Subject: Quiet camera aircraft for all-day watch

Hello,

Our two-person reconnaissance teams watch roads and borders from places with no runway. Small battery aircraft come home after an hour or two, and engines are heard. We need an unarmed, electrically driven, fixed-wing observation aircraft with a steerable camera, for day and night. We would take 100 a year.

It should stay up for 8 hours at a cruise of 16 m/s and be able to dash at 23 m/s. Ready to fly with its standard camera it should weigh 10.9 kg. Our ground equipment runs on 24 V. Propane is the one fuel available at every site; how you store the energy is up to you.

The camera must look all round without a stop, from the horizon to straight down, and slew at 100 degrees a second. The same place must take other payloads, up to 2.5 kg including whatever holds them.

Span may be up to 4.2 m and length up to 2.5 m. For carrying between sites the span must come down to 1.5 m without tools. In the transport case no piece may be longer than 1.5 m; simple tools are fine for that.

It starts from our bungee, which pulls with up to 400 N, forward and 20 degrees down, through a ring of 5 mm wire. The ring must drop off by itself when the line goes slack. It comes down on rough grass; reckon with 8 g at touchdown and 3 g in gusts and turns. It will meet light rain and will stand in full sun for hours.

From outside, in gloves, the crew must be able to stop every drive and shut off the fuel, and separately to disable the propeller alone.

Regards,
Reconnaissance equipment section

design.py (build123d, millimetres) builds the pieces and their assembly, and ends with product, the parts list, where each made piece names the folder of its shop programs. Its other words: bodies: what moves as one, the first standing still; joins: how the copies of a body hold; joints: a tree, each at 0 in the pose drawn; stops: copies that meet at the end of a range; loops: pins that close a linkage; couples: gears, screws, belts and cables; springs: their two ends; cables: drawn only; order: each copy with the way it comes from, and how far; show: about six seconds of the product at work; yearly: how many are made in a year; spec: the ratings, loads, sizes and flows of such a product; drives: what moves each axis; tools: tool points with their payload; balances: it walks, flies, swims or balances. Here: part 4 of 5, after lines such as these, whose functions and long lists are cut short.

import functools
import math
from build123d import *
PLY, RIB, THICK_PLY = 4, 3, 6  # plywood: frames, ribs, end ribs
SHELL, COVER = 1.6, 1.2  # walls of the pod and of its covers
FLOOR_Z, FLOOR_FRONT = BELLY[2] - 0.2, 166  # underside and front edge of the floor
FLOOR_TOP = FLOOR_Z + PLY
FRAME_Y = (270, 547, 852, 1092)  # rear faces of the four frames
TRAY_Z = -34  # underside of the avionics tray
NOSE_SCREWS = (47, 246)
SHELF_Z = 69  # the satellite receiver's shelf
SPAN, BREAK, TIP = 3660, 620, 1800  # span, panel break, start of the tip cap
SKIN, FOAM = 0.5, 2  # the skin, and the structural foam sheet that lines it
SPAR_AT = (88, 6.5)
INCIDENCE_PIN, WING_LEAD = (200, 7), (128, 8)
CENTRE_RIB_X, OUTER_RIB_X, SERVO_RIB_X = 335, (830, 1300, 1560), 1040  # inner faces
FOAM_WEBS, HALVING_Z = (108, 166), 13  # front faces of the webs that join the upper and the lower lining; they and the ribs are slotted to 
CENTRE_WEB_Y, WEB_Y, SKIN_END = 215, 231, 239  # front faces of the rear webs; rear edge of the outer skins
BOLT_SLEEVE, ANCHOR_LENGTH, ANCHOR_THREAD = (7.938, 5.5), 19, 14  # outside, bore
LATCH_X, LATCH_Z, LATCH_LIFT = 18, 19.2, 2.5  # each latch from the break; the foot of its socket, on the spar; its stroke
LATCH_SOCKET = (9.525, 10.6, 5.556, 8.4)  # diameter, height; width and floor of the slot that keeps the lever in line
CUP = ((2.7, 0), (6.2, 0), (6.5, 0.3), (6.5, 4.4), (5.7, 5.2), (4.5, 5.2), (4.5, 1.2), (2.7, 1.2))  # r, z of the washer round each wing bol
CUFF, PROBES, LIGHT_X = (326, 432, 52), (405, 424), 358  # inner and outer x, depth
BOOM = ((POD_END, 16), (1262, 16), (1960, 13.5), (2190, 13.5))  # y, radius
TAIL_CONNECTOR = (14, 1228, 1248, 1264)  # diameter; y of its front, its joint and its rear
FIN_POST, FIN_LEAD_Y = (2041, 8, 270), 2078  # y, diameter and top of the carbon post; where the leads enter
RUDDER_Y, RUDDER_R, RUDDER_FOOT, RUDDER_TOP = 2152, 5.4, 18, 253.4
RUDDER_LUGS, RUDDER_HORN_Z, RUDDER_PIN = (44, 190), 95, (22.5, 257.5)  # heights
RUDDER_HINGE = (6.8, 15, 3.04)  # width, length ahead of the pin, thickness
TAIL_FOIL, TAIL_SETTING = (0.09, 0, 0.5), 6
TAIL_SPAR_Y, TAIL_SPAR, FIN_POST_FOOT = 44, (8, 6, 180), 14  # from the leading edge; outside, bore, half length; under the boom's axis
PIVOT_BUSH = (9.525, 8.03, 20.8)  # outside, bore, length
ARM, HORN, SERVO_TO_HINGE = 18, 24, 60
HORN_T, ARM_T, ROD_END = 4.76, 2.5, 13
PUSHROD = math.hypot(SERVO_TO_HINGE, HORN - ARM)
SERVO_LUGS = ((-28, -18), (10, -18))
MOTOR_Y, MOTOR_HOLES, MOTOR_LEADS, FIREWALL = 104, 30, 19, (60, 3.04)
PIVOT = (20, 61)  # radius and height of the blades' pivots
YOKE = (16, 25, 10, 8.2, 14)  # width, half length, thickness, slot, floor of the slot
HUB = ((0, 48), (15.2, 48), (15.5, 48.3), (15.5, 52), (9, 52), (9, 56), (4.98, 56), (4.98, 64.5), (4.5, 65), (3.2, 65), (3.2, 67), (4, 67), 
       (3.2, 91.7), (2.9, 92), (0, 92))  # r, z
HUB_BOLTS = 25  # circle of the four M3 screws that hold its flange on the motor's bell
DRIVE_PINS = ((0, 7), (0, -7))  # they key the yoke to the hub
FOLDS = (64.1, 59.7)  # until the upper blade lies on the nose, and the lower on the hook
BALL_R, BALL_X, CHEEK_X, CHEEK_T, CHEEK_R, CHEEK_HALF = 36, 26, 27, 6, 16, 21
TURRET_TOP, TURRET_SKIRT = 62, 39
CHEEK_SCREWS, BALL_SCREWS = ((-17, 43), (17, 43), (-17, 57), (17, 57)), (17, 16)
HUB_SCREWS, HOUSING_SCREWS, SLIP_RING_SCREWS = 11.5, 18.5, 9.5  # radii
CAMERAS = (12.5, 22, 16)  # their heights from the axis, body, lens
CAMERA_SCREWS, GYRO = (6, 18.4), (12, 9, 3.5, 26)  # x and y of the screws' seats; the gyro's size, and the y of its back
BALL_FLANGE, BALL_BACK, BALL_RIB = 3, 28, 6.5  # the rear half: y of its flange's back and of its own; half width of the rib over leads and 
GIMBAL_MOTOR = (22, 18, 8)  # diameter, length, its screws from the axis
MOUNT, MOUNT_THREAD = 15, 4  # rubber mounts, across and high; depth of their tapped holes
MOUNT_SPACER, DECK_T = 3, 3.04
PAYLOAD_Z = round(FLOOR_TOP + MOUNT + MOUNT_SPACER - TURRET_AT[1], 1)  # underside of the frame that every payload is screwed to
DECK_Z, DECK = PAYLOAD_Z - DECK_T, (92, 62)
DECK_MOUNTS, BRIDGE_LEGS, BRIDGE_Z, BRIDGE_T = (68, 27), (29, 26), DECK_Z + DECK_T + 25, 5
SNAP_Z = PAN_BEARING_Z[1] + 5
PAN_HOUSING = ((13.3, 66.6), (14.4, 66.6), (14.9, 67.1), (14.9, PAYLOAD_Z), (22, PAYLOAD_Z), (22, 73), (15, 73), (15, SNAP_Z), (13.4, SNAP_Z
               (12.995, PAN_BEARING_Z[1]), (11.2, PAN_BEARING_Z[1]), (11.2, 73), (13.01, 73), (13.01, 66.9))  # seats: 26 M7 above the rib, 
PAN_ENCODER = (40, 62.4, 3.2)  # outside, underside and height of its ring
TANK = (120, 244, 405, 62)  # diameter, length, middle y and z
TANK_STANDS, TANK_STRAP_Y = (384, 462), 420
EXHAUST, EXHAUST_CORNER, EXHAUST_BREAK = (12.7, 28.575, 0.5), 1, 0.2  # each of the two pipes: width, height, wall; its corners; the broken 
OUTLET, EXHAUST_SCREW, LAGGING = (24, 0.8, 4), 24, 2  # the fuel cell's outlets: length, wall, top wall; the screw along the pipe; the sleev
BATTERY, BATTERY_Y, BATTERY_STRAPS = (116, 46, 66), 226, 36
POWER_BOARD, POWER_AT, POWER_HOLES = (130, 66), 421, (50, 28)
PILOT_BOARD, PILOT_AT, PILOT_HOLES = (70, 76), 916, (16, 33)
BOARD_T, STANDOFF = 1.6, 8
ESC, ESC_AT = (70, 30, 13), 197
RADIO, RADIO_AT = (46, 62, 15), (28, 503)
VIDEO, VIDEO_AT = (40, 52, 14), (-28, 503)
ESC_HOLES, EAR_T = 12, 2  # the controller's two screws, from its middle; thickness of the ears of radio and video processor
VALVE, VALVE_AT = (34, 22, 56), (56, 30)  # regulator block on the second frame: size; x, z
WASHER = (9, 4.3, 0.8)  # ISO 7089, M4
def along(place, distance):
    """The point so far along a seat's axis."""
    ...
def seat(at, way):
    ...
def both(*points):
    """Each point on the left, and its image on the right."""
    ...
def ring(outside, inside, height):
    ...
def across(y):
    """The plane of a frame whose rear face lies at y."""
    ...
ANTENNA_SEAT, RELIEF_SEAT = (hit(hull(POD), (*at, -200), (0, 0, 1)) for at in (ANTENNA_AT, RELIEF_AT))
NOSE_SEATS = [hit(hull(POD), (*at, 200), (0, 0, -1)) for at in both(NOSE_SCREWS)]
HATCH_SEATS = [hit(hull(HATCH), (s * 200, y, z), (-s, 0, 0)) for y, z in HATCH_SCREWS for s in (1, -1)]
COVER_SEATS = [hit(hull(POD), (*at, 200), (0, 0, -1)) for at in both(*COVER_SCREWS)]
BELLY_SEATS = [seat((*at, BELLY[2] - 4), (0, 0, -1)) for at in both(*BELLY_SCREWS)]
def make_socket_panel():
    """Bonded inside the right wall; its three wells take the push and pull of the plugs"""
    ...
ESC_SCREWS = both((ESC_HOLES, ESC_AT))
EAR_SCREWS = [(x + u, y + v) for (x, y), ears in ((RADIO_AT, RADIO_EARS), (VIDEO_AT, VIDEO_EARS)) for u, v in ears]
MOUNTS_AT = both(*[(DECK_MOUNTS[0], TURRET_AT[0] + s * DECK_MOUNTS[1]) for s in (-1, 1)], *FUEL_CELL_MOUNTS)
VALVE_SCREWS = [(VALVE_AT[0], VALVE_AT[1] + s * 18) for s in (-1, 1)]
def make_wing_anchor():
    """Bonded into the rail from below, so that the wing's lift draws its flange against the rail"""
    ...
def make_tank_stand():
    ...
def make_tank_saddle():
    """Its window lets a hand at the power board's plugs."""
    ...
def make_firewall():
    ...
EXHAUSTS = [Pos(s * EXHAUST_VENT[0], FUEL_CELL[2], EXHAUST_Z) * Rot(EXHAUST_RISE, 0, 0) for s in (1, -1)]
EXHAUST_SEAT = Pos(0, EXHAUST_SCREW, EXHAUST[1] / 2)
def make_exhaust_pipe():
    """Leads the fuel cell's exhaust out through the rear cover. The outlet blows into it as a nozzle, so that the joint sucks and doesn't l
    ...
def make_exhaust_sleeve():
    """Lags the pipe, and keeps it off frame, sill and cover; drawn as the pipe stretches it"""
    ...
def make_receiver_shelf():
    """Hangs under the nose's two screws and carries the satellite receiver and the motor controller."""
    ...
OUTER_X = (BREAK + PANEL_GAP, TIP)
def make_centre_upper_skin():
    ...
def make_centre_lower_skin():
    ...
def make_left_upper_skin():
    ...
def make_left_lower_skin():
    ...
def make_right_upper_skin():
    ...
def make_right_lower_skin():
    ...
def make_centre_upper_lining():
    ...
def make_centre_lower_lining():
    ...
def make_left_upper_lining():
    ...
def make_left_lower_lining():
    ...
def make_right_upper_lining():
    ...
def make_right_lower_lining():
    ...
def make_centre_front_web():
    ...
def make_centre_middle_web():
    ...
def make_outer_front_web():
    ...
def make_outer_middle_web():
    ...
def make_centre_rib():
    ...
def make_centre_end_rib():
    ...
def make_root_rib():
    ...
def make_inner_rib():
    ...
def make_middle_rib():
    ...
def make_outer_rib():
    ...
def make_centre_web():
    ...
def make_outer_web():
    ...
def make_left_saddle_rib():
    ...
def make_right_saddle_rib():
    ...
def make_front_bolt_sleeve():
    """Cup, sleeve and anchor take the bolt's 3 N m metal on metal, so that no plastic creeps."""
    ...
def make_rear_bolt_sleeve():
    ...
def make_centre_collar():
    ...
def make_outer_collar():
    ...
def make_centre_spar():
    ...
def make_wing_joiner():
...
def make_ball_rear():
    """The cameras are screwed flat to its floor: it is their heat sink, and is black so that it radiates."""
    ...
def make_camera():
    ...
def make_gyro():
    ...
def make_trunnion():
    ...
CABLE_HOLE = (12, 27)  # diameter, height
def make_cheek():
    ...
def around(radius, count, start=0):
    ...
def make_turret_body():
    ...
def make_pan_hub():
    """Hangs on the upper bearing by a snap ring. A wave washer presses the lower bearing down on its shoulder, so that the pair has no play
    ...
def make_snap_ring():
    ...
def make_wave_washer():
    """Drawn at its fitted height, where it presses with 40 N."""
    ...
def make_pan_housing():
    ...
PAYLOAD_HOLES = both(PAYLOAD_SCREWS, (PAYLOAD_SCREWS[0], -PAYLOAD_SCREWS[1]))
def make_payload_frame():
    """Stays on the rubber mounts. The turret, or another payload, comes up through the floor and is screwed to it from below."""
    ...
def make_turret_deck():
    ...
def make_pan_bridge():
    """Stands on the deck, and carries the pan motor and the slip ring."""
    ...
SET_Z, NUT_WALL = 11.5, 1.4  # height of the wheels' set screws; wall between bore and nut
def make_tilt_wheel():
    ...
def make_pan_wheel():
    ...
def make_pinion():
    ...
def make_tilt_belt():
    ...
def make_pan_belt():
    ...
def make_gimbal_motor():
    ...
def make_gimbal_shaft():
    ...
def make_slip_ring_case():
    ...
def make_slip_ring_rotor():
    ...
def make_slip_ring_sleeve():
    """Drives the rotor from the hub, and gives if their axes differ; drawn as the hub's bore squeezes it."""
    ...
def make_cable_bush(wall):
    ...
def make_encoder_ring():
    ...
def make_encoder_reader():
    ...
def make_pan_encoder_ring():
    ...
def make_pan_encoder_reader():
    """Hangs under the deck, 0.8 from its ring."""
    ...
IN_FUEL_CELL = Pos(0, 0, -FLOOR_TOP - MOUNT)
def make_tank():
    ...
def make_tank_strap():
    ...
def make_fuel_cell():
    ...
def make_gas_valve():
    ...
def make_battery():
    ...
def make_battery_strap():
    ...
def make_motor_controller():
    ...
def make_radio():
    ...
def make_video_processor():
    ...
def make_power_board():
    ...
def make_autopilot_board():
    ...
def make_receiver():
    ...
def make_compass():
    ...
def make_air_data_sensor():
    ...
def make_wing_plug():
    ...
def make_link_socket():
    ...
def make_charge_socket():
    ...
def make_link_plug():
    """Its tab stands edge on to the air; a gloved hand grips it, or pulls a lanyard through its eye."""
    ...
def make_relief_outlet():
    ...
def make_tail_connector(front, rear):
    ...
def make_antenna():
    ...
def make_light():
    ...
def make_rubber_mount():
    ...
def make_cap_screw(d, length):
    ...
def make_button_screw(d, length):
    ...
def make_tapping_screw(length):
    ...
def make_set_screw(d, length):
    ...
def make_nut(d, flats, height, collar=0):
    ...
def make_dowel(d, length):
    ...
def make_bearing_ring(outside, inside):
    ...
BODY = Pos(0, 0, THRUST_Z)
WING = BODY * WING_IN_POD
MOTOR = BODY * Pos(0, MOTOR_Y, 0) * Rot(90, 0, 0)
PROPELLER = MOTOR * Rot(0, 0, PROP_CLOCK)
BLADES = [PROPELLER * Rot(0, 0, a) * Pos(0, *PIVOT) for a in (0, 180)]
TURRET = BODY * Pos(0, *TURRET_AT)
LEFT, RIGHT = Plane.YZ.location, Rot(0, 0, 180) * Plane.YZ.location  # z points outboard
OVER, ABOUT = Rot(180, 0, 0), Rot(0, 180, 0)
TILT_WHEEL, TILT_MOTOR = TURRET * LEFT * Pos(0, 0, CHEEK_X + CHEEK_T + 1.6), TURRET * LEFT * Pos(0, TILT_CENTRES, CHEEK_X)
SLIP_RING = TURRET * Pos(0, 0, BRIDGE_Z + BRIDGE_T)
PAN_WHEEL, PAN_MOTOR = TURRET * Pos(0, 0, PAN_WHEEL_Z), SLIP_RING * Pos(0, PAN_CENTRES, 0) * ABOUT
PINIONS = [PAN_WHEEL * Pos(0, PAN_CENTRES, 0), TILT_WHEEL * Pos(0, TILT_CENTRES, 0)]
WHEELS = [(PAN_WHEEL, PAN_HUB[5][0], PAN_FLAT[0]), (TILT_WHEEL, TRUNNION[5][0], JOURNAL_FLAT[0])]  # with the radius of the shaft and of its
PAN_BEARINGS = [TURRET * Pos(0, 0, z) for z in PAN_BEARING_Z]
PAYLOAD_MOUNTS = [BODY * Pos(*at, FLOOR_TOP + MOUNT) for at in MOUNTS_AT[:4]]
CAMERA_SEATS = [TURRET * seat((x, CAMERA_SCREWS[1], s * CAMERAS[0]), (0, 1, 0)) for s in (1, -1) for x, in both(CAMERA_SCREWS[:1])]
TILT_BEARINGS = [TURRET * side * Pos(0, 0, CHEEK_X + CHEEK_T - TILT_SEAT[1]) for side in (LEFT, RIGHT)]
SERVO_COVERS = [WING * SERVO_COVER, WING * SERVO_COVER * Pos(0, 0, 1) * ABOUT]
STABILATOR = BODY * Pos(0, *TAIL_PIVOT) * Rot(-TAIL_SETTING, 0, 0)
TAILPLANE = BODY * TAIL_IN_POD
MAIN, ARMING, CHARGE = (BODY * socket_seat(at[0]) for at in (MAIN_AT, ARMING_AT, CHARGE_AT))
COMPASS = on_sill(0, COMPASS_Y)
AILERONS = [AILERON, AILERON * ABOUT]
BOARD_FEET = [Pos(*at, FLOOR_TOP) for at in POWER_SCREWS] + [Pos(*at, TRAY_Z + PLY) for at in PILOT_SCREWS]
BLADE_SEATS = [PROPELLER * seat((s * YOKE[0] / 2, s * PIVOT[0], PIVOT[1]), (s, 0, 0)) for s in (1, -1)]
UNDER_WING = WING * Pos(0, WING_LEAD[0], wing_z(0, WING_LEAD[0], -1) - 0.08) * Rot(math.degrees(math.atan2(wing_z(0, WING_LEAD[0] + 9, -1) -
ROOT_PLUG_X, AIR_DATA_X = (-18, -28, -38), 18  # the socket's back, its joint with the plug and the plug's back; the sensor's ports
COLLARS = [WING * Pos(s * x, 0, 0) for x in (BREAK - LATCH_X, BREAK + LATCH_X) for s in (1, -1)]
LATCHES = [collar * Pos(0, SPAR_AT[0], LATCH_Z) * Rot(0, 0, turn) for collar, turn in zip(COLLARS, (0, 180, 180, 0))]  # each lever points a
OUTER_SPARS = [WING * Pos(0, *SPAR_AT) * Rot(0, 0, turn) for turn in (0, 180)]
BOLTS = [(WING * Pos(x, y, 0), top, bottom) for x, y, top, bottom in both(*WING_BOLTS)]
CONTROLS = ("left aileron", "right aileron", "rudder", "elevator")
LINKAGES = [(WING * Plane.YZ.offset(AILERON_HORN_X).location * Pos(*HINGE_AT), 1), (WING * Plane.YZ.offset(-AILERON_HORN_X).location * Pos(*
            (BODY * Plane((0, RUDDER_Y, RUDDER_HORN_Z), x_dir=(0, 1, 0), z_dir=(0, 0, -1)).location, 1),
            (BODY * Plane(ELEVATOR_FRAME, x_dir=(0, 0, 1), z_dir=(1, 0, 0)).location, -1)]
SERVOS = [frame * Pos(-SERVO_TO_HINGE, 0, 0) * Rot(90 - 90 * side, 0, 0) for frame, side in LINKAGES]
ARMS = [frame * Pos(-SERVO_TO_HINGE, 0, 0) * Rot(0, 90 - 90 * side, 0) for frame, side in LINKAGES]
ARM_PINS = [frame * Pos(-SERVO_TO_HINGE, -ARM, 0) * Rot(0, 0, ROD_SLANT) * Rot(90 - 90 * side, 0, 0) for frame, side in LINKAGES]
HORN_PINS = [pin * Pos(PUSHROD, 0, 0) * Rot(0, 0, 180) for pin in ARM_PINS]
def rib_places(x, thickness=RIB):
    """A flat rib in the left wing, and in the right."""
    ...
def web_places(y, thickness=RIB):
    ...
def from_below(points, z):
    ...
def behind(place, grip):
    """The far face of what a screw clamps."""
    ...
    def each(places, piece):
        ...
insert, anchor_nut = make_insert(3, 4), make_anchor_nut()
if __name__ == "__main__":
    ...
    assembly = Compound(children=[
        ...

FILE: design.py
        *each([BODY * behind(place, FLOOR_TOP - place.position.Z) for place in BELLY_SEATS], anchor_nut),  # Anchor nut
        *each(from_below(EAR_SCREWS, FLOOR_Z), anchor_nut),  # Anchor nut
        *each([BODY * place * Pos(0, 0, -wall - 0.4) for seats, wall in ((HATCH_SEATS, COVER), (NOSE_SEATS, SHELL), (COVER_SEATS, COVER)) for place in seats], insert),  # Insert M3

        # fuel, supply and avionics
        *each([BODY * across(y).location for y in TANK_STANDS], make_tank_stand()),  # Tank stand
        BODY * across(TANK_STANDS[1] + 2).location * Pos(0, TANK[3]) * make_tank_saddle(),  # Tank saddle-1
        BODY * Pos(0, *TANK[2:]) * make_tank(),  # Propane tank-1
        BODY * across(TANK_STRAP_Y + 10).location * Pos(0, TANK[3]) * make_tank_strap(),  # Tank strap-1
        BODY * Pos(VALVE_AT[0], FRAME_Y[1] - PLY, VALVE_AT[1]) * make_gas_valve(),  # Gas valve-1
        *each([BODY * seat((x, FRAME_Y[1], z), (0, 1, 0)) for x, z in VALVE_SCREWS], make_button_screw(3, 10)),  # Valve screw
        BODY * Pos(0, 0, FLOOR_TOP + MOUNT) * make_fuel_cell(),  # Fuel cell-1
        *each([BODY * place for place in EXHAUSTS], make_exhaust_pipe()),  # Exhaust pipe
        *each([BODY * place for place in EXHAUSTS], make_exhaust_sleeve()),  # Exhaust sleeve
        *each([BODY * place * EXHAUST_SEAT for place in EXHAUSTS], make_button_screw(3, 5)),  # Exhaust screw
        *each([BODY * Pos(*at, FLOOR_TOP) for at in MOUNTS_AT], make_rubber_mount()),  # Rubber mount
        *each(from_below(MOUNTS_AT, FLOOR_Z), ring(*WASHER)),  # Mount washer
        *each([place * Pos(0, 0, MOUNT_SPACER + DECK_T) for place in PAYLOAD_MOUNTS], ring(*WASHER)),  # Mount washer
        *each(from_below(MOUNTS_AT, FLOOR_Z - WASHER[2]), make_button_screw(4, 8)),  # Mount screw
        *each([BODY * Pos(*at, FLOOR_TOP + MOUNT + 3) for at in MOUNTS_AT[4:]], make_button_screw(4, 6)),  # Upper mount screw
        *each(PAYLOAD_MOUNTS, ring(12, WASHER[1], MOUNT_SPACER)),  # Mount spacer
        TURRET * Pos(0, 0, PAYLOAD_Z) * make_payload_frame(),  # Payload frame-1
        *each([place * Pos(0, 0, MOUNT_SPACER + DECK_T + WASHER[2]) for place in PAYLOAD_MOUNTS], make_button_screw(4, 10)),  # Frame screw
        BODY * Pos(0, BATTERY_Y, FLOOR_TOP) * make_battery(),  # Battery-1
        *each([BODY * Pos(x, y, FLOOR_TOP) for x, y in both((BATTERY_STRAPS, BATTERY_Y))], make_battery_strap()),  # Battery strap
        BODY * Pos(0, ESC_AT, SHELF_Z - 3) * OVER * make_motor_controller(),  # Motor controller-1
        *each([BODY * Pos(*at, SHELF_Z) for at in ESC_SCREWS], make_button_screw(3, 8)),  # Controller screw
        BODY * Pos(*RADIO_AT, FLOOR_TOP) * make_radio(),  # Radio-1
        BODY * Pos(*VIDEO_AT, FLOOR_TOP) * make_video_processor(),  # Video processor-1
        BODY * Pos(0, POWER_AT, FLOOR_TOP + STANDOFF) * make_power_board(),  # Power board-1
        BODY * Pos(0, PILOT_AT, TRAY_Z + PLY + STANDOFF) * make_autopilot_board(),  # Autopilot board-1
        *each([BODY * foot for foot in BOARD_FEET], make_nut(3, 5.5, STANDOFF)),  # Standoff
        *each([BODY * foot * Pos(0, 0, STANDOFF + BOARD_T) for foot in BOARD_FEET], make_button_screw(3, 5)),  # Board screw
        *each([BODY * behind(foot, PLY) for foot in BOARD_FEET] + [BODY * Pos(*at, FLOOR_TOP + EAR_T) for at in EAR_SCREWS], make_button_screw(3, 8)),  # Deck screw
        BODY * make_receiver_shelf(),  # Receiver shelf-1
        BODY * Pos(0, NOSE_SCREWS[1] - 15, SHELF_Z) * make_receiver(),  # Satellite receiver-1
        BODY * COMPASS * make_compass(),  # Compass-1
        BODY * ANTENNA_SEAT * make_antenna(),  # Antenna-1
        BODY * RELIEF_SEAT * make_relief_outlet(),  # Relief outlet-1
        BODY * make_socket_panel(),  # Socket panel-1
        MAIN * make_link_socket(),  # Main socket-1
        MAIN * make_link_plug(),  # Main plug-1
        ARMING * make_link_socket(),  # Arming socket-1
        ARMING * make_link_plug(),  # Arming plug-1
        CHARGE * make_charge_socket(),  # Charge socket-1

        # propeller drive
        MOTOR * Pos(0, 0, -FIREWALL[1]) * make_firewall(),  # Firewall-1
        MOTOR * behind(Pos(0, MOTOR_LEADS), FIREWALL[1]) * make_cable_bush(FIREWALL[1]),  # Firewall bush-1
        MOTOR * make_motor_stator(),  # Motor stator-1
        *each([MOTOR * behind(Pos(*at), FIREWALL[1]) for at in around(MOTOR_HOLES / 2, 4, 45)], make_button_screw(4, 8)),  # Motor screw
        PROPELLER * make_motor_rotor(),  # Motor rotor-1
        PROPELLER * make_propeller_hub(),  # Propeller hub-1
        *each([PROPELLER * Pos(*at, HUB[3][1]) for at in around(HUB_BOLTS / 2, 4, 45)], make_cap_screw(3, 8)),  # Hub screw
        *each([PROPELLER * Pos(*at, HUB[0][1] + 1) for at in DRIVE_PINS], make_dowel(2, 10)),  # Drive pin
        PROPELLER * make_propeller_yoke(),  # Propeller yoke-1
        PROPELLER * Pos(0, 0, PIVOT[1] + YOKE[2] / 2) * ring(16, 8.4, 1.6),  # Propeller washer-1
        PROPELLER * Pos(0, 0, PIVOT[1] + YOKE[2] / 2 + 1.6) * make_nut(8, 13, 6.8, 2.4),  # Propeller nut-1
        *each(BLADES, make_blade()),  # Blade
        *each(BLADE_SEATS, make_button_screw(3, 16)),  # Blade pivot
        PROPELLER * make_spinner(),  # Spinner-1
        PROPELLER * Pos(0, 0, SPINNER_SEAT) * make_button_screw(3, 8),  # Spinner screw-1

        # turret
        TURRET * Pos(0, 0, DECK_Z) * make_turret_deck(),  # Turret deck-1
        *each([TURRET * Pos(*at, DECK_Z) * OVER for at in PAYLOAD_HOLES], make_button_screw(3, 6)),  # Payload screw
        TURRET * make_pan_housing(),  # Pan housing-1
        *each(PAN_BEARINGS, make_bearing_ring(26, 20.1)),  # Pan bearing outer
        *each(PAN_BEARINGS, make_bearing_ring(19.9, 17)),  # Pan bearing inner
        PAN_BEARINGS[0] * Pos(0, 0, 5) * make_wave_washer(),  # Wave washer-1
        TURRET * make_pan_hub(),  # Pan hub-1
        TURRET * Pos(0, 0, SNAP_Z) * make_snap_ring(),  # Snap ring-1
        TURRET * Pos(0, 0, PAN_ENCODER[1]) * make_pan_encoder_ring(),  # Pan encoder ring-1
        TURRET * Pos(0, 0, DECK_Z) * make_pan_encoder_reader(),  # Pan encoder reader-1
        PAN_WHEEL * make_pan_wheel(),  # Pan wheel-1
        PAN_WHEEL * make_pan_belt(),  # Pan belt-1
        TURRET * make_pan_bridge(),  # Pan bridge-1
        SLIP_RING * make_slip_ring_case(),  # Slip ring case-1
        SLIP_RING * make_slip_ring_rotor(),  # Slip ring rotor-1
        SLIP_RING * make_slip_ring_sleeve(),  # Slip ring sleeve-1
        TURRET * make_turret_body(),  # Turret body-1
        *each([TURRET * side * Pos(0, 0, CHEEK_X) for side in (LEFT, RIGHT)], make_cheek()),  # Cheek
        *each(TILT_BEARINGS, make_bearing_ring(21, 15.1)),  # Tilt bearing outer
        *each(TILT_BEARINGS, make_bearing_ring(14.9, 12)),  # Tilt bearing inner
        *each([TURRET * side for side in (LEFT, RIGHT)], make_trunnion()),  # Trunnion
        TURRET * make_ball_front(),  # Ball front-1
        TURRET * make_ball_rear(),  # Ball rear-1
        TURRET * Pos(0, 0, CAMERAS[0]) * make_camera(),  # Day camera-1
        TURRET * Pos(0, 0, -CAMERAS[0]) * make_camera(),  # Night camera-1
        *each(CAMERA_SEATS, make_cap_screw(2, 8)),  # Camera screw
        TURRET * Pos(0, GYRO[3], 0) * Rot(90, 0, 0) * make_gyro(),  # Gyro-1
        TILT_WHEEL * make_tilt_wheel(),  # Tilt wheel-1
        TILT_WHEEL * make_tilt_belt(),  # Tilt belt-1
        TURRET * RIGHT * Pos(0, 0, CHEEK_X + CHEEK_T) * make_encoder_ring(),  # Encoder ring-1
        TURRET * RIGHT * Pos(0, 0, CHEEK_X + CHEEK_T) * make_encoder_reader(),  # Encoder reader-1
        *each([PAN_MOTOR, TILT_MOTOR], make_gimbal_motor()),  # Gimbal motor
        *each([PAN_MOTOR, TILT_MOTOR], make_gimbal_shaft()),  # Gimbal shaft
        *each(PINIONS, make_pinion()),  # Pinion
        *each([place * seat((0, 6.5, SET_Z), (0, 1, 0)) for place in PINIONS], make_set_screw(3, 5)),  # Pinion set screw
        *each([place * seat((0, flat + 8, SET_Z), (0, 1, 0)) for place, _, flat in WHEELS], make_set_screw(3, 8)),  # Wheel set screw
        *each([place * Plane((0, r + NUT_WALL, SET_Z), x_dir=(0, 0, 1), z_dir=(0, 1, 0)).location for place, r, _ in WHEELS], make_nut(3, 5.5, 2.4)),  # Wheel nut
        *each([TURRET * Pos(*at, PAN_HOUSING[5][1]) for at in around(HOUSING_SCREWS, 3, 30)], make_button_screw(2.5, 6)),  # Turret screw
        *each([TURRET * behind(Pos(*at, TURRET_TOP), 2.8) for at in around(HUB_SCREWS, 3, 60)], make_button_screw(2.5, 6)),  # Turret screw
        *each([motor * Pos(*at, grip) for motor, grip in ((PAN_MOTOR, BRIDGE_T), (TILT_MOTOR, CHEEK_T)) for at in both((GIMBAL_MOTOR[2], 0))], make_button_screw(2.5, 10)),  # Gimbal screw
        TURRET * RIGHT * Pos(0, CABLE_HOLE[1], CHEEK_X + CHEEK_T) * make_cable_bush(CHEEK_T),  # Cable bush-1
        *each([TURRET * side * Pos(*at, CHEEK_X + CHEEK_T) for side in (LEFT, RIGHT) for at in CHEEK_SCREWS], make_tapping_screw(13)),  # Cheek screw
        *each([TURRET * seat((x, BALL_FLANGE, s * z), (0, 1, 0)) for x, z in both(BALL_SCREWS) for s in (1, -1)], make_tapping_screw(9.5)),  # Ball screw
        *each([TURRET * Pos(*at, DECK_Z) * OVER for at in both(BRIDGE_LEGS)], make_tapping_screw(9.5)),  # Bridge screw
        *each([SLIP_RING * Pos(*at, 2) for at in both((SLIP_RING_SCREWS, 0))], make_tapping_screw(6.5)),  # Slip ring screw

        # wing
        WING * make_centre_upper_skin(),  # Centre upper skin-1
        WING * make_centre_lower_skin(),  # Centre lower skin-1
        WING * make_left_upper_skin(),  # Left upper skin-1
        WING * make_left_lower_skin(),  # Left lower skin-1
        WING * make_right_upper_skin(),  # Right upper skin-1
        WING * make_right_lower_skin(),  # Right lower skin-1
        WING * make_centre_upper_lining(),  # Centre upper lining-1
        WING * make_centre_lower_lining(),  # Centre lower lining-1
        WING * make_left_upper_lining(),  # Left upper lining-1
        WING * make_left_lower_lining(),  # Left lower lining-1
        WING * make_right_upper_lining(),  # Right upper lining-1
        WING * make_right_lower_lining(),  # Right lower lining-1
        *each(web_places(FOAM_WEBS[0], FOAM), make_centre_front_web()),  # Centre front web
        *each(web_places(FOAM_WEBS[1], FOAM), make_centre_middle_web()),  # Centre middle web
        *each(web_places(FOAM_WEBS[0], FOAM), make_outer_front_web()),  # Outer front web
        *each(web_places(FOAM_WEBS[1], FOAM), make_outer_middle_web()),  # Outer middle web
        WING * Pos(0, *SPAR_AT) * make_centre_spar(),  # Centre spar-1
        *each(OUTER_SPARS, make_wing_joiner()),  # Wing joiner
        *each(OUTER_SPARS, make_spar_sleeve()),  # Spar sleeve
        *each(OUTER_SPARS, make_outer_spar()),  # Outer spar
        WING * make_left_saddle_rib(),  # Left saddle rib-1
        WING * make_right_saddle_rib(),  # Right saddle rib-1
        *each(rib_places(CENTRE_RIB_X), make_centre_rib()),  # Centre rib
        *each(rib_places(BREAK - THICK_PLY, THICK_PLY), make_centre_end_rib()),  # Centre end rib
        *each(rib_places(OUTER_X[0], THICK_PLY), make_root_rib()),  # Root rib
        *each(rib_places(OUTER_RIB_X[0]), make_inner_rib()),  # Inner rib
        *each(rib_places(OUTER_RIB_X[1]), make_middle_rib()),  # Middle rib
        *each(rib_places(OUTER_RIB_X[2]), make_outer_rib()),  # Outer rib
        WING * make_left_servo_rib(),  # Left servo rib-1
        WING * make_right_servo_rib(),  # Right servo rib-1
        *each(web_places(CENTRE_WEB_Y), make_centre_web()),  # Centre web
        *each(web_places(WEB_Y), make_outer_web()),  # Outer web
        *each(COLLARS[:2], make_centre_collar()),  # Centre collar
        *each(COLLARS[2:], make_outer_collar()),  # Outer collar
        *each(LATCHES, make_latch_socket()),  # Latch socket
        *each(LATCHES, make_latch_pin()),  # Latch pin
        *each([latch * Pos(0, 0, SPRING_SEATS[0]) for latch in LATCHES], make_latch_spring()),  # Latch spring
        *each([latch * Pos(0, 0, LATCH_SOCKET[3]) for latch in LATCHES], make_latch_lever()),  # Latch lever
        *each([place * Pos(*INCIDENCE_PIN) for place in rib_places(BREAK - 10, 24)], make_dowel(6, 24)),  # Incidence pin
        *each([place * Pos(*WING_LEAD) for x in (BREAK - 10, OUTER_X[0]) for place in rib_places(x, 10)], make_wing_plug()),  # Wing plug
        *each([place * Pos(0, 0, top) for place, top, _ in BOLTS], make_bolt_cup()),  # Bolt cup
        *each([place * Pos(0, 0, top + CUP[-1][1]) for place, top, _ in BOLTS[:2]], make_cap_screw(5, 50)),  # Front wing bolt
        *each([place * Pos(0, 0, top + CUP[-1][1]) for place, top, _ in BOLTS[2:]], make_cap_screw(5, 30)),  # Rear wing bolt
        *each([place * Pos(0, 0, bottom) for place, _, bottom in BOLTS[:2]], make_front_bolt_sleeve()),  # Front bolt sleeve
        *each([place * Pos(0, 0, bottom) for place, _, bottom in BOLTS[2:]], make_rear_bolt_sleeve()),  # Rear bolt sleeve
        *each([place * Pos(0, 0, bottom) for place, _, bottom in BOLTS], make_wing_anchor()),  # Wing anchor
        WING * make_left_wing_tip(),  # Left wing tip-1
        WING * make_right_wing_tip(),  # Right wing tip-1
        *each(AILERONS, make_aileron()),  # Aileron

        *each([place * Plane.YZ.offset(x).location for place in AILERONS for x in AILERON_RIBS], make_aileron_rib()),  # Aileron rib
        *each(AILERONS, make_aileron_foam()),  # Aileron foam
        *each(AILERONS, make_aileron_pin()),  # Aileron pin
        *each([frame * Pos(0, 0, min(0, -side * HORN_T)) for frame, side in LINKAGES[:2]], make_aileron_horn()),  # Aileron horn
        *each(SERVO_COVERS, make_servo_cover()),  # Servo cover
        *each([WING * SERVO_COVER * Pos(s * x, y, 0) * OVER for s in (1, -1) for x, y in SERVO_COVER_SCREWS], make_tapping_screw(6.5)),  # Panel screw
        WING * make_air_data_cuff(),  # Air data cuff-1
        WING * make_cuff_latch(),  # Cuff latch-1
        WING * PROBE_SEATS[0] * make_probe(),  # Probe-1
        WING * PROBE_SEATS[1] * make_static_probe(),  # Static probe-1
        WING * seat((LIGHT_X, -0.6, 1), (0, -1, 0)) * make_light(),  # Light-1
        UNDER_WING * Pos(AIR_DATA_X + 12, -2, 0) * OVER * make_air_data_sensor(),  # Air data sensor-1
        UNDER_WING * Pos(ROOT_PLUG_X[1], 0, -4) * LEFT * make_wing_plug(),  # Root socket-1
        UNDER_WING * Pos(ROOT_PLUG_X[2], 0, -4) * LEFT * make_wing_plug(),  # Root plug-1

        # boom and tail
        BODY * SPIGOT_AT * make_boom_spigot(),  # Boom spigot-1
        BODY * NUT_RING_AT * make_nut_ring(),  # Nut ring-1
        BODY * Rot(-90, 0, 0) * make_tail_connector(*TAIL_CONNECTOR[1:3]),  # Tail socket-1
        BODY * Rot(-90, 0, 0) * make_tail_connector(*TAIL_CONNECTOR[2:]),  # Tail plug-1
        BODY * make_boom(),  # Boom-1
        *each([BODY * place for place in BOOM_SEATS], make_button_screw(3, 6)),  # Boom screw
        BODY * seat((0, BOOM[-1][0], 0), (0, 1, 0)) * make_boom_cap(),  # Boom cap-1
        BODY * make_tail_bumper(),  # Tail bumper-1
        BODY * Pos(0, FIN_POST[0], -FIN_POST_FOOT) * make_fin_post(),  # Fin post-1
        BODY * make_fin(),  # Fin-1
        BODY * make_fin_cover(),  # Fin cover-1
        *each([BODY * place for place in FIN_COVER_SEATS], make_tapping_screw(6.5)),  # Panel screw
        *each([BODY * Pos(0, RUDDER_Y, z - RUDDER_HINGE[2] / 2) for z in RUDDER_LUGS], make_rudder_hinge()),  # Rudder hinge
        BODY * Pos(0, RUDDER_Y, 0) * make_rudder(),  # Rudder-1
        BODY * Pos(0, RUDDER_Y, 0) * make_rudder_pin(),  # Rudder pin-1
        LINKAGES[2][0] * Pos(0, 0, -HORN_T) * make_rudder_horn(),  # Rudder horn-1
        STABILATOR * LEFT * Pos(0, 0, -PIVOT_BUSH[2] / 2) * make_pivot_bush(),  # Pivot bush-1
        BODY * make_fin_cap(),  # Fin cap-1
        STABILATOR * make_tailplane_spar(),  # Tailplane spar-1
        TAILPLANE * make_left_tailplane_half(),  # Left tailplane half-1
        TAILPLANE * make_right_tailplane_half(),  # Right tailplane half-1
        STABILATOR * LEFT * Pos(0, 0, ELEVATOR_FRAME[0]) * make_elevator_horn(),  # Elevator horn-1

        # servos and linkages, in the order of CONTROLS
        *each(SERVOS[:3], make_servo_case()),  # Servo case
        *each(ARMS[:3], make_servo_output()),  # Servo arm
        SERVOS[3] * make_short_servo_case(),  # Elevator servo case-1
        ARMS[3] * make_servo_output(),  # Elevator servo arm-1
        *each([frame * seat((a - SERVO_TO_HINGE, -1, side * b), (0, -1, 0)) for frame, side in LINKAGES[:3] for a, b in SERVO_LUGS], make_tapping_screw(6.5)),  # Servo screw
        *each([BODY * place for place in TAIL_SERVO_SEATS], make_tapping_screw(6.5)),  # Servo screw
        *each(ARM_PINS + HORN_PINS, make_rod_end()),  # Rod end
        *each([pin * seat((ROD_END, 0, 2.5), (1, 0, 0)) for pin in ARM_PINS + HORN_PINS], make_nut(2, 4, 1.6)),  # Rod nut
        *each(ARM_PINS + HORN_PINS, make_rod_ball()),  # Rod ball
        *each([pin * Pos(0, 0, 5) for pin in ARM_PINS + HORN_PINS], make_cap_screw(2, 8)),  # Ball stud
        *each([pin * seat(((PUSHROD + ROD_LENGTH) / 2, 0, 2.5), (1, 0, 0)) for pin in ARM_PINS], make_pushrod()),  # Pushrod
    ])


# ================================================================ product
GREY, DARK, SMOKED, BLACK, CREAM = "#b4b6bc paint", "#45464a plastic", "#2b2b2e plastic", "black plastic", "#d9d2b0 plastic"
ALLOY = "aluminium 6061-T6"
UP, DOWN, AFT, AHEAD, PORT, STARBOARD = (0, 0, 1), (0, 0, -1), (0, 1, 0), (0, -1, 0), (1, 0, 0), (-1, 0, 0)


def n(name, *numbers):
    """Copies by their numbers; the first if none is given."""
    return [f"{name}-{k}" for k in numbers or (1,)]


def run(name, first, last):
    return n(name, *range(first, last + 1))


def one(*names):
    return [f"{name}-1" for name in names]


def point(place, *at):
    return [round(v, 3) for v in (place * Pos(*at or (0, 0, 0))).position]


def way(place, direction=UP):
    return [round(v, 5) for v in (place * Pos(*direction)).position - place.position]


def made(material, finish, *names, **more):
    return {name: {"folder": name.lower().replace(" ", "_"), "material": material, "finish": finish, **more} for name in names}


def bought(what, material, finish, grams, *names, **more):
    return {name: {"bought": what, "material": material, "finish": finish, "grams": grams, **more} for name in names}


def standard(what, *names, finish="blackened steel"):
    return {name: {"bought": what, "finish": finish} for name in names}


PITCH = {2: 0.4, 2.5: 0.45, 3: 0.5, 4: 0.7, 5: 0.8, 8: 1.25}


def thread(d, start, end, male=False):
    return {"male": male, "d": d, "pitch": PITCH[d], "from": [round(v, 3) for v in start], "to": [round(v, 3) for v in end]}


def tapped(d, points, top, bottom):
    return [thread(d, (*at, top), (*at, bottom)) for at in points]


MOTOR_NAME = "brushless outrunner motor 48 x 48 with index sensor, 355 rpm/V, 25 V 1000 W"
SERVO_NAME = "digital wing servo 30 x 10 x 30, 7.4 V, 1.4 A at stall, 0.6 N m, with metal arm"
SHORT_SERVO_NAME = "digital servo 23.5 x 8 x 17, 7.4 V, 1.2 A at stall, 0.5 N m, with metal arm"
GIMBAL_NAME = "brushless servo motor 22 x 18 with encoder and driver, 12 V, 0.03 N m, 0.07 at the peak"
ARMING_NAME = "anti-spark arming socket 60 A with its link plug"
MAIN_NAME = "anti-spark main socket 60 A with its link plug"
LININGS = [f"{panel} {face} lining" for panel in ("Centre", "Left", "Right") for face in ("upper", "lower")]
ENCODER_NAME = "absolute magnetic ring encoder {} bore, 12 V, CAN"
ROOT_NAME = "wing root connector, 8 poles, keyed and latching"
TAIL_NAME = "round push-pull connector 14, 6 poles, keyed and latching"
CAMERA_THREADS = [thread(2, (x, 14, 0), (x, 9, 0)) for x, in both(CAMERA_SCREWS[:1])]
PIECES = {
    **made("plywood", "birch", "Floor", "Keel", "Wing frame", "Rear frame", "Boom frame", "Avionics tray", "Tank stand",
           "Centre rib", "Centre end rib", "Root rib", "Inner rib", "Middle rib", "Outer rib", "Centre web", "Outer web", "Aileron rib"),
    **made("ABS", GREY, "Nose", "Hatch", "Wing fairing", "Left pod half", "Right pod half", "Centre upper skin", "Centre lower skin", "Left upper skin", "Left lower skin",
           "Right upper skin", "Right lower skin", "Aileron", "Servo cover"),
    **made("PC", GREY, "Rear cover"),  # bears 120 C, behind the exhausts
    **made("ASA", GREY, "Stern post", "Belly panel", "Left wing tip", "Right wing tip", "Boom cap", "Fin", "Fin cover", "Fin cap", "Rudder", "Left tailplane half", "Right tailplane half"),
    **made("ASA", DARK, "Socket panel", "Fairing foot", "Nose frame", "Motor seat", "Hook block", "Coaming", "Rear sill", "Left wing rail", "Right wing rail", "Tank saddle", "Receiver shelf", "Dome strut",
           "Left saddle rib", "Right saddle rib", "Left servo rib", "Right servo rib", "Pan bridge", "Turret body", "Ball front"),
    **made("ASA", BLACK, "Tail bumper", "Centre collar", "Outer collar", "Upper skid pin", "Lower skid pin"),
    **made("foam", CREAM, *LININGS, "Centre front web", "Centre middle web", "Outer front web", "Outer middle web"),  # rigid, closed cells, 150 kg/m3
    **made("foam", "#45464a rubber", "Front skid"),
    **made("foam", "black rubber", "Rear skid"),
    **made("PETG", BLACK, "Skid shoe"),
    **made("PETG", SMOKED, "Dome shoe"),
    **made("resin", BLACK, "Spinner", "Pan wheel", "Tilt wheel", "Cuff latch", "Top vent", "Left side vent", "Right side vent", "Left wing vent", "Right wing vent",
           "Left lower vent", "Right lower vent"),  # a tough grade
    **made("resin", GREY, "Air data cuff"),
    **made("resin", DARK, "Left nose inlet", "Right nose inlet"),
    **made("PC", SMOKED, "Dome"),  # smoked and transparent: it passes daylight and near infrared
    **made("stainless steel 304", "blackened steel", "Launch hook", "Exhaust pipe", "Latch lever"),
    **made("stainless steel 304", "blackened steel", "Latch pin", set=True),
    **made("stainless steel 304", "stainless steel", "Latch spring"),
    **made(ALLOY, "aluminium", "Firewall", "Cheek", "Trunnion", "Pan housing", "Boom spigot", "Nut ring", "Aileron horn", "Rudder horn", "Turret deck", "Pan hub", "Elevator horn", "Rudder hinge",
           "Payload frame", "Front bolt sleeve", "Rear bolt sleeve"),
    **made(ALLOY, "black anodised aluminium", "Bolt cup", "Propeller yoke", "Latch socket", "Ball rear"),
    **made("aluminium 7075-T6", "aluminium", "Propeller hub", threads=[thread(8, (0, 0, HUB[11][1]), (0, 0, HUB[13][1]), True)]),
    **made("brass C360", "brass", "Pivot bush"),
    **made("brass C360", "brass", "Wing anchor", threads=tapped(5, [(0, 0)], 0, -ANCHOR_THREAD)),
    **made("FR4", "green", "Power board", "Autopilot board"),

    **bought("carbon tube 25 x 22.1, 1240 long, drilled", "carbon fibre", "black", 205, "Centre spar"),
    **bought("carbon tube 22 x 19, 300 long, drilled", "carbon fibre", "black", 45, "Wing joiner"),
    **bought("carbon tube 25 x 22.1, 250 long, drilled", "carbon fibre", "black", 41, "Spar sleeve"),
    **bought("carbon tube 22 x 20, 829 long", "carbon fibre", "black", 84, "Outer spar"),
    **bought("tapered carbon tail boom 32 to 27, 1018 long, drilled", "carbon fibre", GREY, 140, "Boom"),
    **bought("carbon tube 8 x 6, 360 long", "carbon fibre", "black", 12, "Tailplane spar"),
    **bought("carbon tube 8 x 6, 284 long", "carbon fibre", "black", 10, "Fin post"),
    **bought("carbon rod 3, 1188 long", "carbon fibre", "black", 13, "Aileron pin"),
    **bought("two-part rigid polyurethane pouring foam, 35 kg/m3 in place", "rigid polyurethane foam", CREAM, 18, "Aileron foam"),
    **bought("carbon rod 3, 235 long", "carbon fibre", "black", 2.5, "Rudder pin"),
    **bought("folding carbon propeller blade 16 x 10 inch, 8 mm root", "carbon fibre", "black", 18, "Blade"),
    **bought("blade pivot screw M3 x 16, class 12.9, plain shank 11.5 long", "steel", "blackened steel", 1, "Blade pivot", threads=[thread(3, (0, 0, -11.5), (0, 0, -16), True)]),
    **bought(MOTOR_NAME, "aluminium", "black", 165, "Motor stator", threads=tapped(4, around(MOTOR_HOLES / 2, 4, 45), 0, 6)),
    **bought(MOTOR_NAME, "steel", "black", 110, "Motor rotor", threads=tapped(3, around(HUB_BOLTS / 2, 4, 45), 48, 42.2)),
    **bought("brushless motor controller 25 V 60 A with brake and propeller parking", "aluminium", "black", 60, "Motor controller", threads=tapped(3, both((ESC_HOLES, 0)), 0, 6)),
    **bought("solid oxide fuel cell for propane, 24 V 245 W, with blowers that cool its exhaust to 130 C, charging converter and overheat cut-out", "aluminium", "aluminium", 2500, "Fuel cell",
             threads=[thread(3, *(along(IN_FUEL_CELL * place * EXHAUST_SEAT, -EXHAUST[2] - depth) for depth in (0, OUTLET[2]))) for place in EXHAUSTS]),
    **bought("silicone-coated glass sleeve, 25 bore, wall 2, 260 C", "silicone", "black", 14, "Exhaust sleeve"),
    **bought("propane tank 2.2 l with vapour and relief valve, filled", "aluminium", "white paint", 1300, "Propane tank"),
    **bought("bulkhead hose nipple 6", "aluminium", "aluminium", 1, "Relief outlet"),
    **bought("propane regulator with sulphur filter and solenoid valve, 12 V 2 W, normally closed", "aluminium", "aluminium", 90, "Gas valve",
             threads=[thread(3, (0, 0, z - VALVE_AT[1]), (0, -7, z - VALVE_AT[1])) for _, z in VALVE_SCREWS]),
    **bought("lithium polymer battery 22.2 V 5 Ah with protection and balancing board, 60 A fuse and thermistor", "plastic", "blue plastic", 750, "Battery"),
    **bought("hook-and-loop strap 20 wide, with non-slip lining", "webbing", "black", 8, "Tank strap", flexible=True),
    **bought("hook-and-loop strap 16 wide, with non-slip lining", "webbing", "black", 4, "Battery strap", flexible=True),
    **bought("data and video radio 12 V 8 W", "aluminium", "aluminium", 60, "Radio"),
    **bought("video processor 12 V 5 W", "aluminium", "aluminium", 35, "Video processor"),
    **bought("satellite receiver with patch aerial on a shielding ground plane, 5 V", "plastic", BLACK, 18, "Satellite receiver"),
    **bought("compass module 5 V, CAN", "plastic", BLACK, 4, "Compass"),
    **bought("pitot tube 6 x 72", "aluminium", GREY, 3, "Probe"),
    **bought("static pressure probe 6 x 72, shut tip and four side holes", "aluminium", GREY, 3, "Static probe"),
    **bought("air data sensor 5 V, with a differential and a static pressure cell", "plastic", BLACK, 5, "Air data sensor"),
    **bought("stub antenna 2.4 GHz", "plastic", DARK, 8, "Antenna"),
    **bought("position light 7.4 V 1 W", "plastic", "black glass", 2, "Light"),
    **bought(ARMING_NAME, "plastic", BLACK, 8, "Arming socket"),
    **bought(ARMING_NAME, "plastic", "red plastic", 9, "Arming plug"),
    **bought(MAIN_NAME, "plastic", BLACK, 8, "Main socket"),
    **bought(MAIN_NAME, "plastic", BLACK, 9, "Main plug"),
    **bought("charging socket 25 V 10 A, 2 poles, keyed, with cap", "plastic", BLACK, 4, "Charge socket"),
    **bought("blind-mating wing connector, 4 poles, keyed", "plastic", "green plastic", 2, "Wing plug"),
    **bought(ROOT_NAME, "plastic", "green plastic", 2, "Root socket", "Root plug"),
    **bought(TAIL_NAME, "plastic", BLACK, 3, "Tail socket", "Tail plug"),
    **bought("rubber buffer mount 15 x 15 M4, two tapped holes", "rubber", "black", 7, "Rubber mount",
             threads=tapped(4, [(0, 0)], 0, MOUNT_THREAD) + tapped(4, [(0, 0)], MOUNT, MOUNT - MOUNT_THREAD)),
    **bought("aluminium round spacer M4 x 3, plain, outside 12", "aluminium", "aluminium", 0.8, "Mount spacer"),
    **bought("flanged nut M3 for bonding", "stainless steel", "stainless steel", 0.5, "Anchor nut", threads=tapped(3, [(0, 0)], 0.8, -3.6)),
    **bought("brass spacer M3 x 8, tapped through", "brass", "brass", 1.41, "Standoff",
             threads=tapped(3, [(0, 0)], 0, STANDOFF / 2) + tapped(3, [(0, 0)], STANDOFF, STANDOFF / 2)),
    **bought(SERVO_NAME, "aluminium", "red", 25, "Servo case"),
    **bought(SERVO_NAME, "aluminium", "aluminium", 3, "Servo arm", threads=tapped(2, [(0, -ARM)], 0, -ARM_T)),
    **bought(SHORT_SERVO_NAME, "aluminium", "red", 8, "Elevator servo case"),
    **bought(SHORT_SERVO_NAME, "aluminium", "aluminium", 2, "Elevator servo arm", threads=tapped(2, [(0, -ARM)], 0, -ARM_T)),
    **bought("ball link M2", "nylon", BLACK, 0.4, "Rod end", threads=[thread(2, (ROD_END, 0, 2.5), (5, 0, 2.5))]),
    **bought("ball link M2", "brass", "brass", 0.3, "Rod ball"),
    **bought(GIMBAL_NAME, "aluminium", "black", 27, "Gimbal motor", threads=tapped(2.5, both((GIMBAL_MOTOR[2], 0)), 0, -6)),
    **bought(GIMBAL_NAME, "steel", "steel", 3, "Gimbal shaft"),
    **bought("timing pulley GT2, 16 teeth, 4 bore", "aluminium", "aluminium", 3, "Pinion", threads=[thread(3, (0, 6.5, SET_Z), (0, 2, SET_Z))]),
    **bought("timing belt GT2 172 x 6", "rubber", "black", 2, "Pan belt"),
    **bought("timing belt GT2 162 x 6", "rubber", "black", 2, "Tilt belt"),
    **bought("slip ring 12.4, 12 ways, 2 A", "plastic", BLACK, 7, "Slip ring case"),
    **bought("slip ring 12.4, 12 ways, 2 A", "plastic", BLACK, 3, "Slip ring rotor"),
    **bought(ENCODER_NAME.format(12), "steel", "steel", 5, "Encoder ring"),
    **bought(ENCODER_NAME.format(12), "plastic", BLACK, 1, "Encoder reader"),
    **bought(ENCODER_NAME.format(34), "steel", "steel", 8, "Pan encoder ring"),
    **bought(ENCODER_NAME.format(34), "plastic", BLACK, 1, "Pan encoder reader"),
    **bought("three-axis gyro module 12 V, CAN", "plastic", BLACK, 1, "Gyro"),
    **bought("shaft snap ring SW 17 x 1.2, groove 16.3 x 1.3", "spring steel", "blackened steel", 0.9, "Snap ring", flexible=True),
    **bought("wave spring washer for a 26 bore, 25.6 x 21.4 x 0.3, 40 N, free height 2.4", "spring steel", "steel", 0.4, "Wave washer", flexible=True),
    **bought("silicone tube 13.5 x 7.5, 7 long", "silicone", "white", 0.7, "Slip ring sleeve"),
    **bought("push-in rubber cable bush for a 12 hole, bore 10, 6 long", "rubber", "black", 0.4, "Cable bush"),
    **bought("push-in rubber cable bush for a 12 hole, bore 10, 3 long", "rubber", "black", 0.3, "Firewall bush"),
    **bought("day camera module 12 V 2 W", "aluminium", "black", 35, "Day camera", threads=CAMERA_THREADS),
    **bought("low-light and near infrared camera module 12 V 1 W", "aluminium", "black", 30, "Night camera", threads=CAMERA_THREADS),

    # Every screw and set screw in metal goes in with thread-locking compound, but those of covers, wing and boom, which have a locking patch
    **standard("BEARING 6803", "Pan bearing outer", "Pan bearing inner", finish="steel"),
    **standard("BEARING 6801", "Tilt bearing outer", "Tilt bearing inner", finish="steel"),
    **standard("ISO7380 M2.5x6", "Turret screw"),
    **standard("ISO7380 M2.5x10", "Gimbal screw"),
    **standard("ISO7380 M3x5", "Board screw", "Exhaust screw"),
    **standard("ISO7380 M3x6", "Cover screw", "Boom screw", "Payload screw"),
    **standard("ISO7380 M3x8", "Deck screw", "Controller screw", "Spinner screw"),
    **standard("ISO7380 M3x10", "Belly screw", "Valve screw"),
    **standard("ISO7380 M4x6", "Upper mount screw"),
    **standard("ISO7380 M4x8", "Mount screw", "Motor screw"),
    **standard("ISO7380 M4x10", "Frame screw"),
    **standard("ISO4762 M2x8", "Ball stud", "Camera screw"),
    **standard("ISO4762 M3x8", "Hub screw"),
    **standard("ISO4762 M4x40", "Hook screw"),
    **standard("ISO4762 M5x30", "Rear wing bolt"),
    **standard("ISO4762 M5x50", "Front wing bolt"),
    **standard("ISO4026 M3x5", "Pinion set screw"),
    **standard("ISO4026 M3x8", "Wheel set screw"),
    **standard("TAPPING 2.2x6.5", "Panel screw", "Servo screw", "Slip ring screw", "Shoe screw", finish="stainless steel"),
    **standard("TAPPING 2.2x6.5", "Skin screw"),
    **standard("TAPPING 2.2x9.5", "Ball screw", "Bridge screw", "Dome screw"),
    **standard("TAPPING 2.2x13", "Cheek screw"),
    **standard("ISO4032 M3", "Wheel nut", finish="steel"),
    **standard("ISO4032 M2", "Rod nut", finish="stainless steel"),
    **standard("ISO10511 M4", "Hook nut", finish="steel"),
    **standard("ISO7040 M8", "Propeller nut", finish="steel"),
    **standard("ISO7089 M4", "Hook washer", "Mount washer", finish="steel"),
    **standard("ISO7089 M8", "Propeller washer", finish="steel"),
    **standard("ISO2338 2x10", "Drive pin", finish="steel"),
    **standard("ISO2338 6x24", "Incidence pin", finish="steel"),
    **standard("ROD M2x46", "Pushrod", finish="stainless steel"),
    **standard("INSERT M3x4", "Insert M3", finish="brass"),
}

SERVO_CASES = run("Servo case", 1, 3) + n("Elevator servo case")
SERVO_ARMS = run("Servo arm", 1, 3) + n("Elevator servo arm")
AILERON_RIB_COPIES = [run("Aileron rib", k * len(AILERON_RIBS) + 1, (k + 1) * len(AILERON_RIBS)) for k in range(2)]
SURFACES = [*(n("Aileron", k) + n("Aileron horn", k) + n("Aileron foam", k) + ribs for k, ribs in enumerate(AILERON_RIB_COPIES, 1)), one("Rudder", "Rudder horn"),
            one("Tailplane spar", "Left tailplane half", "Right tailplane half", "Elevator horn")]
LATCH_NAMES = [f"{side} {panel} latch" for panel in ("inner", "outer") for side in ("left", "right")]
BODIES = {
    "airframe": n("Floor"),
    "propeller": one("Motor rotor", "Propeller hub", "Propeller yoke", "Propeller washer", "Propeller nut", "Spinner", "Spinner screw") + run("Hub screw", 1, 4)
    + n("Blade pivot", 1, 2) + n("Drive pin", 1, 2),
    "upper blade": n("Blade", 1),
    "lower blade": n("Blade", 2),
    "turret": one("Pan hub", "Snap ring", "Pan encoder ring", "Pan wheel", "Wheel nut", "Wheel set screw", "Slip ring rotor", "Slip ring sleeve", "Turret body", "Tilt belt", "Encoder reader", "Cable bush") + n("Gimbal motor", 2) + run("Turret screw", 4, 6)
    + run("Cheek screw", 1, 8) + n("Gimbal screw", 3, 4) + [copy for name in ("Pan bearing inner", "Cheek", "Tilt bearing outer") for copy in n(name, 1, 2)],
    "camera ball": one("Ball front", "Ball rear", "Day camera", "Night camera", "Gyro", "Tilt wheel", "Encoder ring") + n("Wheel nut", 2) + n("Wheel set screw", 2)
    + n("Trunnion", 1, 2) + n("Tilt bearing inner", 1, 2) + run("Ball screw", 1, 4) + run("Camera screw", 1, 4),
    **{f"{axis} rotor": n("Gimbal shaft", k) + n("Pinion", k) + n("Pinion set screw", k) for k, axis in enumerate(("pan", "tilt"), 1)},
    **{latch: n("Latch pin", k) + n("Latch lever", k) for k, latch in enumerate(LATCH_NAMES, 1)},
}
for k, control in enumerate(CONTROLS, 1):
    BODIES[control] = SURFACES[k - 1] + n("Rod ball", k + 4) + n("Ball stud", k + 4)
    BODIES[f"{control} arm"] = [SERVO_ARMS[k - 1], *n("Rod ball", k), *n("Ball stud", k)]
    BODIES[f"{control} rod"] = n("Rod end", k, k + 4) + n("Rod nut", k, k + 4) + n("Pushrod", k)


def joined(kind, these, those):
    return [[a, b, kind] for a in these for b in those]


def paired(kind, these, those):
    return [[a, b, kind] for a, b in zip(these, those, strict=True)]


HALVES = one("Left pod half", "Right pod half")
CENTRE_SKINS, CENTRE_LININGS = one("Centre upper skin", "Centre lower skin"), one(*LININGS[:2])
CENTRE_RIBS = one("Left saddle rib", "Right saddle rib") + [copy for name in ("Centre rib", "Centre collar", "Centre end rib") for copy in n(name, 1, 2)]
JOINS = [
    *joined("glue", n("Floor"), one("Keel", "Nose", "Hook block", "Nose frame", "Wing frame", "Rear frame") + n("Tank stand", 1, 2) + run("Anchor nut", 1, 8)),
    *joined("glue", n("Rear frame"), one("Avionics tray", "Rear sill")),
    *joined("glue", n("Coaming"), one("Nose frame", "Wing frame")),
    *joined("glue", n("Boom frame"), one("Avionics tray", "Boom spigot")),
    *joined("glue", one("Wing frame", "Rear frame"), one("Left wing rail", "Right wing rail")),
    *joined("glue", HALVES, one("Floor", "Keel", "Wing frame", "Rear frame", "Boom frame", "Avionics tray", "Rear sill", "Coaming", "Nose frame", "Stern post", "Front skid", "Rear skid")),
    *joined("glue", HALVES[:1], one("Right pod half", "Left wing rail", "Left side vent", "Left lower vent", "Left wing vent", "Antenna")),
    *joined("glue", HALVES[1:], one("Right wing rail", "Right side vent", "Right lower vent", "Right wing vent", "Socket panel", "Relief outlet")),
    *joined("glue", n("Socket panel"), one("Main socket", "Arming socket", "Charge socket")),
    *joined("glue", n("Nose"), one("Nose frame", "Motor seat", "Hook block", "Left nose inlet", "Right nose inlet")),
    *joined("glue", n("Rear skid"), one("Upper skid pin", "Lower skid pin")),
    *joined("glue", n("Dome"), n("Dome strut")),
    *paired("press", n("Exhaust pipe", 1, 2), n("Exhaust sleeve", 1, 2)),
    *joined("glue", n("Tank saddle"), n("Tank stand", 1, 2)),
    *paired("glue", one("Stern post", "Belly panel", "Motor seat", "Nut ring", "Nut ring"), one("Boom spigot", "Dome", "Firewall", "Boom spigot", "Tail socket")),
    *paired("glue", one("Receiver shelf", "Rear sill", "Centre lower skin"), one("Satellite receiver", "Compass", "Air data sensor")),  # on adhesive pads that peel off
    *paired("press", n("Firewall") + n("Cheek", 2), one("Firewall bush", "Cable bush")),
    *joined("press", n("Propeller hub"), n("Drive pin", 1, 2)),
    # The knurled inserts are melted in
    *paired("press", run("Insert M3", 1, 10), 4 * n("Coaming") + 2 * n("Receiver shelf") + 4 * n("Rear sill")),
    *paired("glue", run("Wing anchor", 1, 4), 2 * one("Left wing rail", "Right wing rail")),
    *paired("glue", n("Front bolt sleeve", 1, 2) + n("Rear bolt sleeve", 1, 2), 2 * one("Left saddle rib", "Right saddle rib")),
    # The straps close by hook and loop
    *joined("tie", n("Tank strap"), one("Propane tank", "Tank saddle")),
    *joined("tie", n("Battery strap", 1, 2), one("Battery", "Floor")),

    *joined("press", n("Pan housing"), n("Pan bearing outer", 2)),
    *joined("snap", n("Snap ring"), n("Pan hub")),
    *paired("press", n("Cheek", 1, 2), n("Tilt bearing outer", 1, 2)),
    *joined("press", n("Slip ring sleeve"), one("Pan hub", "Slip ring rotor")),
    *paired("glue", n("Trunnion", 2) + n("Cheek", 2) + one("Pan hub", "Turret deck", "Ball rear"), one("Encoder ring", "Encoder reader", "Pan encoder ring", "Pan encoder reader", "Gyro")),
    *joined("glue", n("Ball front"), n("Trunnion", 1, 2)),

    *joined("glue", CENTRE_SKINS + n("Centre spar"), CENTRE_RIBS),
    *paired("glue", CENTRE_SKINS, CENTRE_LININGS),
    *joined("glue", CENTRE_LININGS, CENTRE_RIBS[:4] + [copy for name in ("Centre front web", "Centre middle web", "Centre web") for copy in n(name, 1, 2)]),
    *joined("glue", CENTRE_SKINS, n("Air data cuff")),
    *paired("glue", n("Centre web", 1, 2), n("Centre rib", 1, 2)),
    *paired("glue", run("Latch socket", 1, 4), n("Centre collar", 1, 2) + n("Outer collar", 1, 2)),
    *paired("stake", run("Latch pin", 1, 4), run("Latch lever", 1, 4)),
    *paired("glue", n("Wing plug", 1, 2), n("Centre end rib", 1, 2)),
    *joined("glue", n("Air data cuff"), one("Probe", "Static probe", "Light", "Cuff latch")),
    *joined("glue", n("Centre lower skin"), one("Centre upper skin", "Root socket")),

    *joined("glue", n("Boom"), one("Boom cap", "Tail bumper", "Fin post", "Fin")),
    *joined("glue", n("Fin"), one("Fin post", "Fin cap") + n("Rudder hinge", 1, 2)),
    *joined("glue", n("Rudder pin"), n("Rudder hinge", 1, 2)),
    *joined("glue", n("Fin cap"), one("Fin post", "Pivot bush")),
    *joined("glue", n("Tailplane spar"), one("Left tailplane half", "Right tailplane half", "Elevator horn")),
    *paired("glue", one("Rudder", "Right tailplane half"), one("Rudder horn", "Elevator horn")),
]
for k, side in enumerate(("Left", "Right"), 1):
    skins, ribs = one(f"{side} upper skin", f"{side} lower skin"), n("Inner rib", k) + n(f"{side} servo rib") + n("Middle rib", k) + n("Outer rib", k)
    linings = one(f"{side} upper lining", f"{side} lower lining")
    JOINS += [*joined("glue", skins, ribs + n("Root rib", k) + n("Outer collar", k)), *paired("glue", skins, linings),
              *joined("glue", linings, ribs + n("Outer front web", k) + n("Outer middle web", k)),
              *joined("glue", n("Spar sleeve", k), n("Root rib", k) + n("Outer collar", k) + ribs[:1] + n("Outer spar", k)), *joined("glue", n("Outer spar", k), ribs[1:]),
              *joined("glue", n("Outer web", k), ribs + skins),
              *joined("glue", n("Root rib", k), n("Incidence pin", k) + n("Wing plug", k + 2)),
              *joined("glue", n(f"{side} wing tip"), skins), [*skins, "glue"],
              *joined("glue", n("Aileron", k), AILERON_RIB_COPIES[k - 1] + n("Aileron foam", k)), *joined("glue", n("Aileron horn", k), AILERON_RIB_COPIES[k - 1][-2:])]


def hinge(name, on, moves, place, axis=UP, **more):
    return {"name": name, "type": "hinge", "on": on, "moves": moves, "at": point(place), "axis": way(place, axis), **more}


THROWS = ([-15, 20], [-15, 20], [-25, 25], [-20 + TAIL_SETTING, 20 + TAIL_SETTING])  # trailing edge up, and to the left, count positive
JOINTS = [
    hinge("propeller", "airframe", "propeller", MOTOR),
    *[hinge(f"{name} fold", "propeller", name, place, STARBOARD, range=[0, fold], holds_by="load") for name, place, fold in zip(("upper blade", "lower blade"), BLADES, FOLDS)],
    hinge("pan", "airframe", "turret", TURRET),
    hinge("tilt", "turret", "camera ball", TURRET, PORT, range=[-10, 90]),
    hinge("pan rotor", "airframe", "pan rotor", PINIONS[0]),
    hinge("tilt rotor", "turret", "tilt rotor", PINIONS[1]),
    *[{"name": name, "type": "turn-slide", "on": "airframe", "moves": name, "at": point(latch), "axis": way(latch), "range": {"slide": [0, LATCH_LIFT], "turn": [-90, 90]},
       "after": {f"{name}.slide": LATCH_LIFT}} for name, latch in zip(LATCH_NAMES, LATCHES)],
]
HINGES = [frame for frame, _ in LINKAGES[:3]] + [STABILATOR * LEFT]
for control, frame, throw, arm, pin in zip(CONTROLS, HINGES, THROWS, ARMS, ARM_PINS):
    JOINTS += [hinge(control, "airframe", control, frame, range=throw), hinge(f"{control} servo", "airframe", f"{control} arm", arm),
               hinge(f"{control} link", f"{control} arm", f"{control} rod", pin)]


def put(copies, start=UP, travel=60, **more):
    return {"put": copies, "from": list(start), "travel": travel, **more}


def poured(copies):
    return {"put": copies, "in_place": "poured"}


def fasten(copies, places, travel=20):
    """Screws, nuts and inserts, each along its own axis; those that lie parallel go in together."""
    steps = {}
    for copy, place in zip(copies, places, strict=True):
        steps.setdefault(tuple(way(place)), []).append(copy)
    return [put(these, start, travel) for start, these in steps.items()]


def group(name, steps, start=UP, travel=60):
    return [{"group": name, "steps": steps}, put([f"@{name}"], start, travel)]


def linkage(k):
    out = way(ARM_PINS[k - 1])
    ends = [step for end, start in ((k, STARBOARD), (k + 4, PORT)) for step in
            [put(copies, way(ARM_PINS[k - 1], start), 10) for copies in (n("Rod nut", end), n("Rod end", end) + n("Rod ball", end))]]
    return [*group(f"rod {k}", [{"put": n("Pushrod", k)}, *ends], out, 10), put(n("Ball stud", k, k + 4), out, 10)]


WING_UP, WING_DOWN, WING_AFT, WING_AHEAD = (way(WING, direction) for direction in (UP, DOWN, AFT, AHEAD))
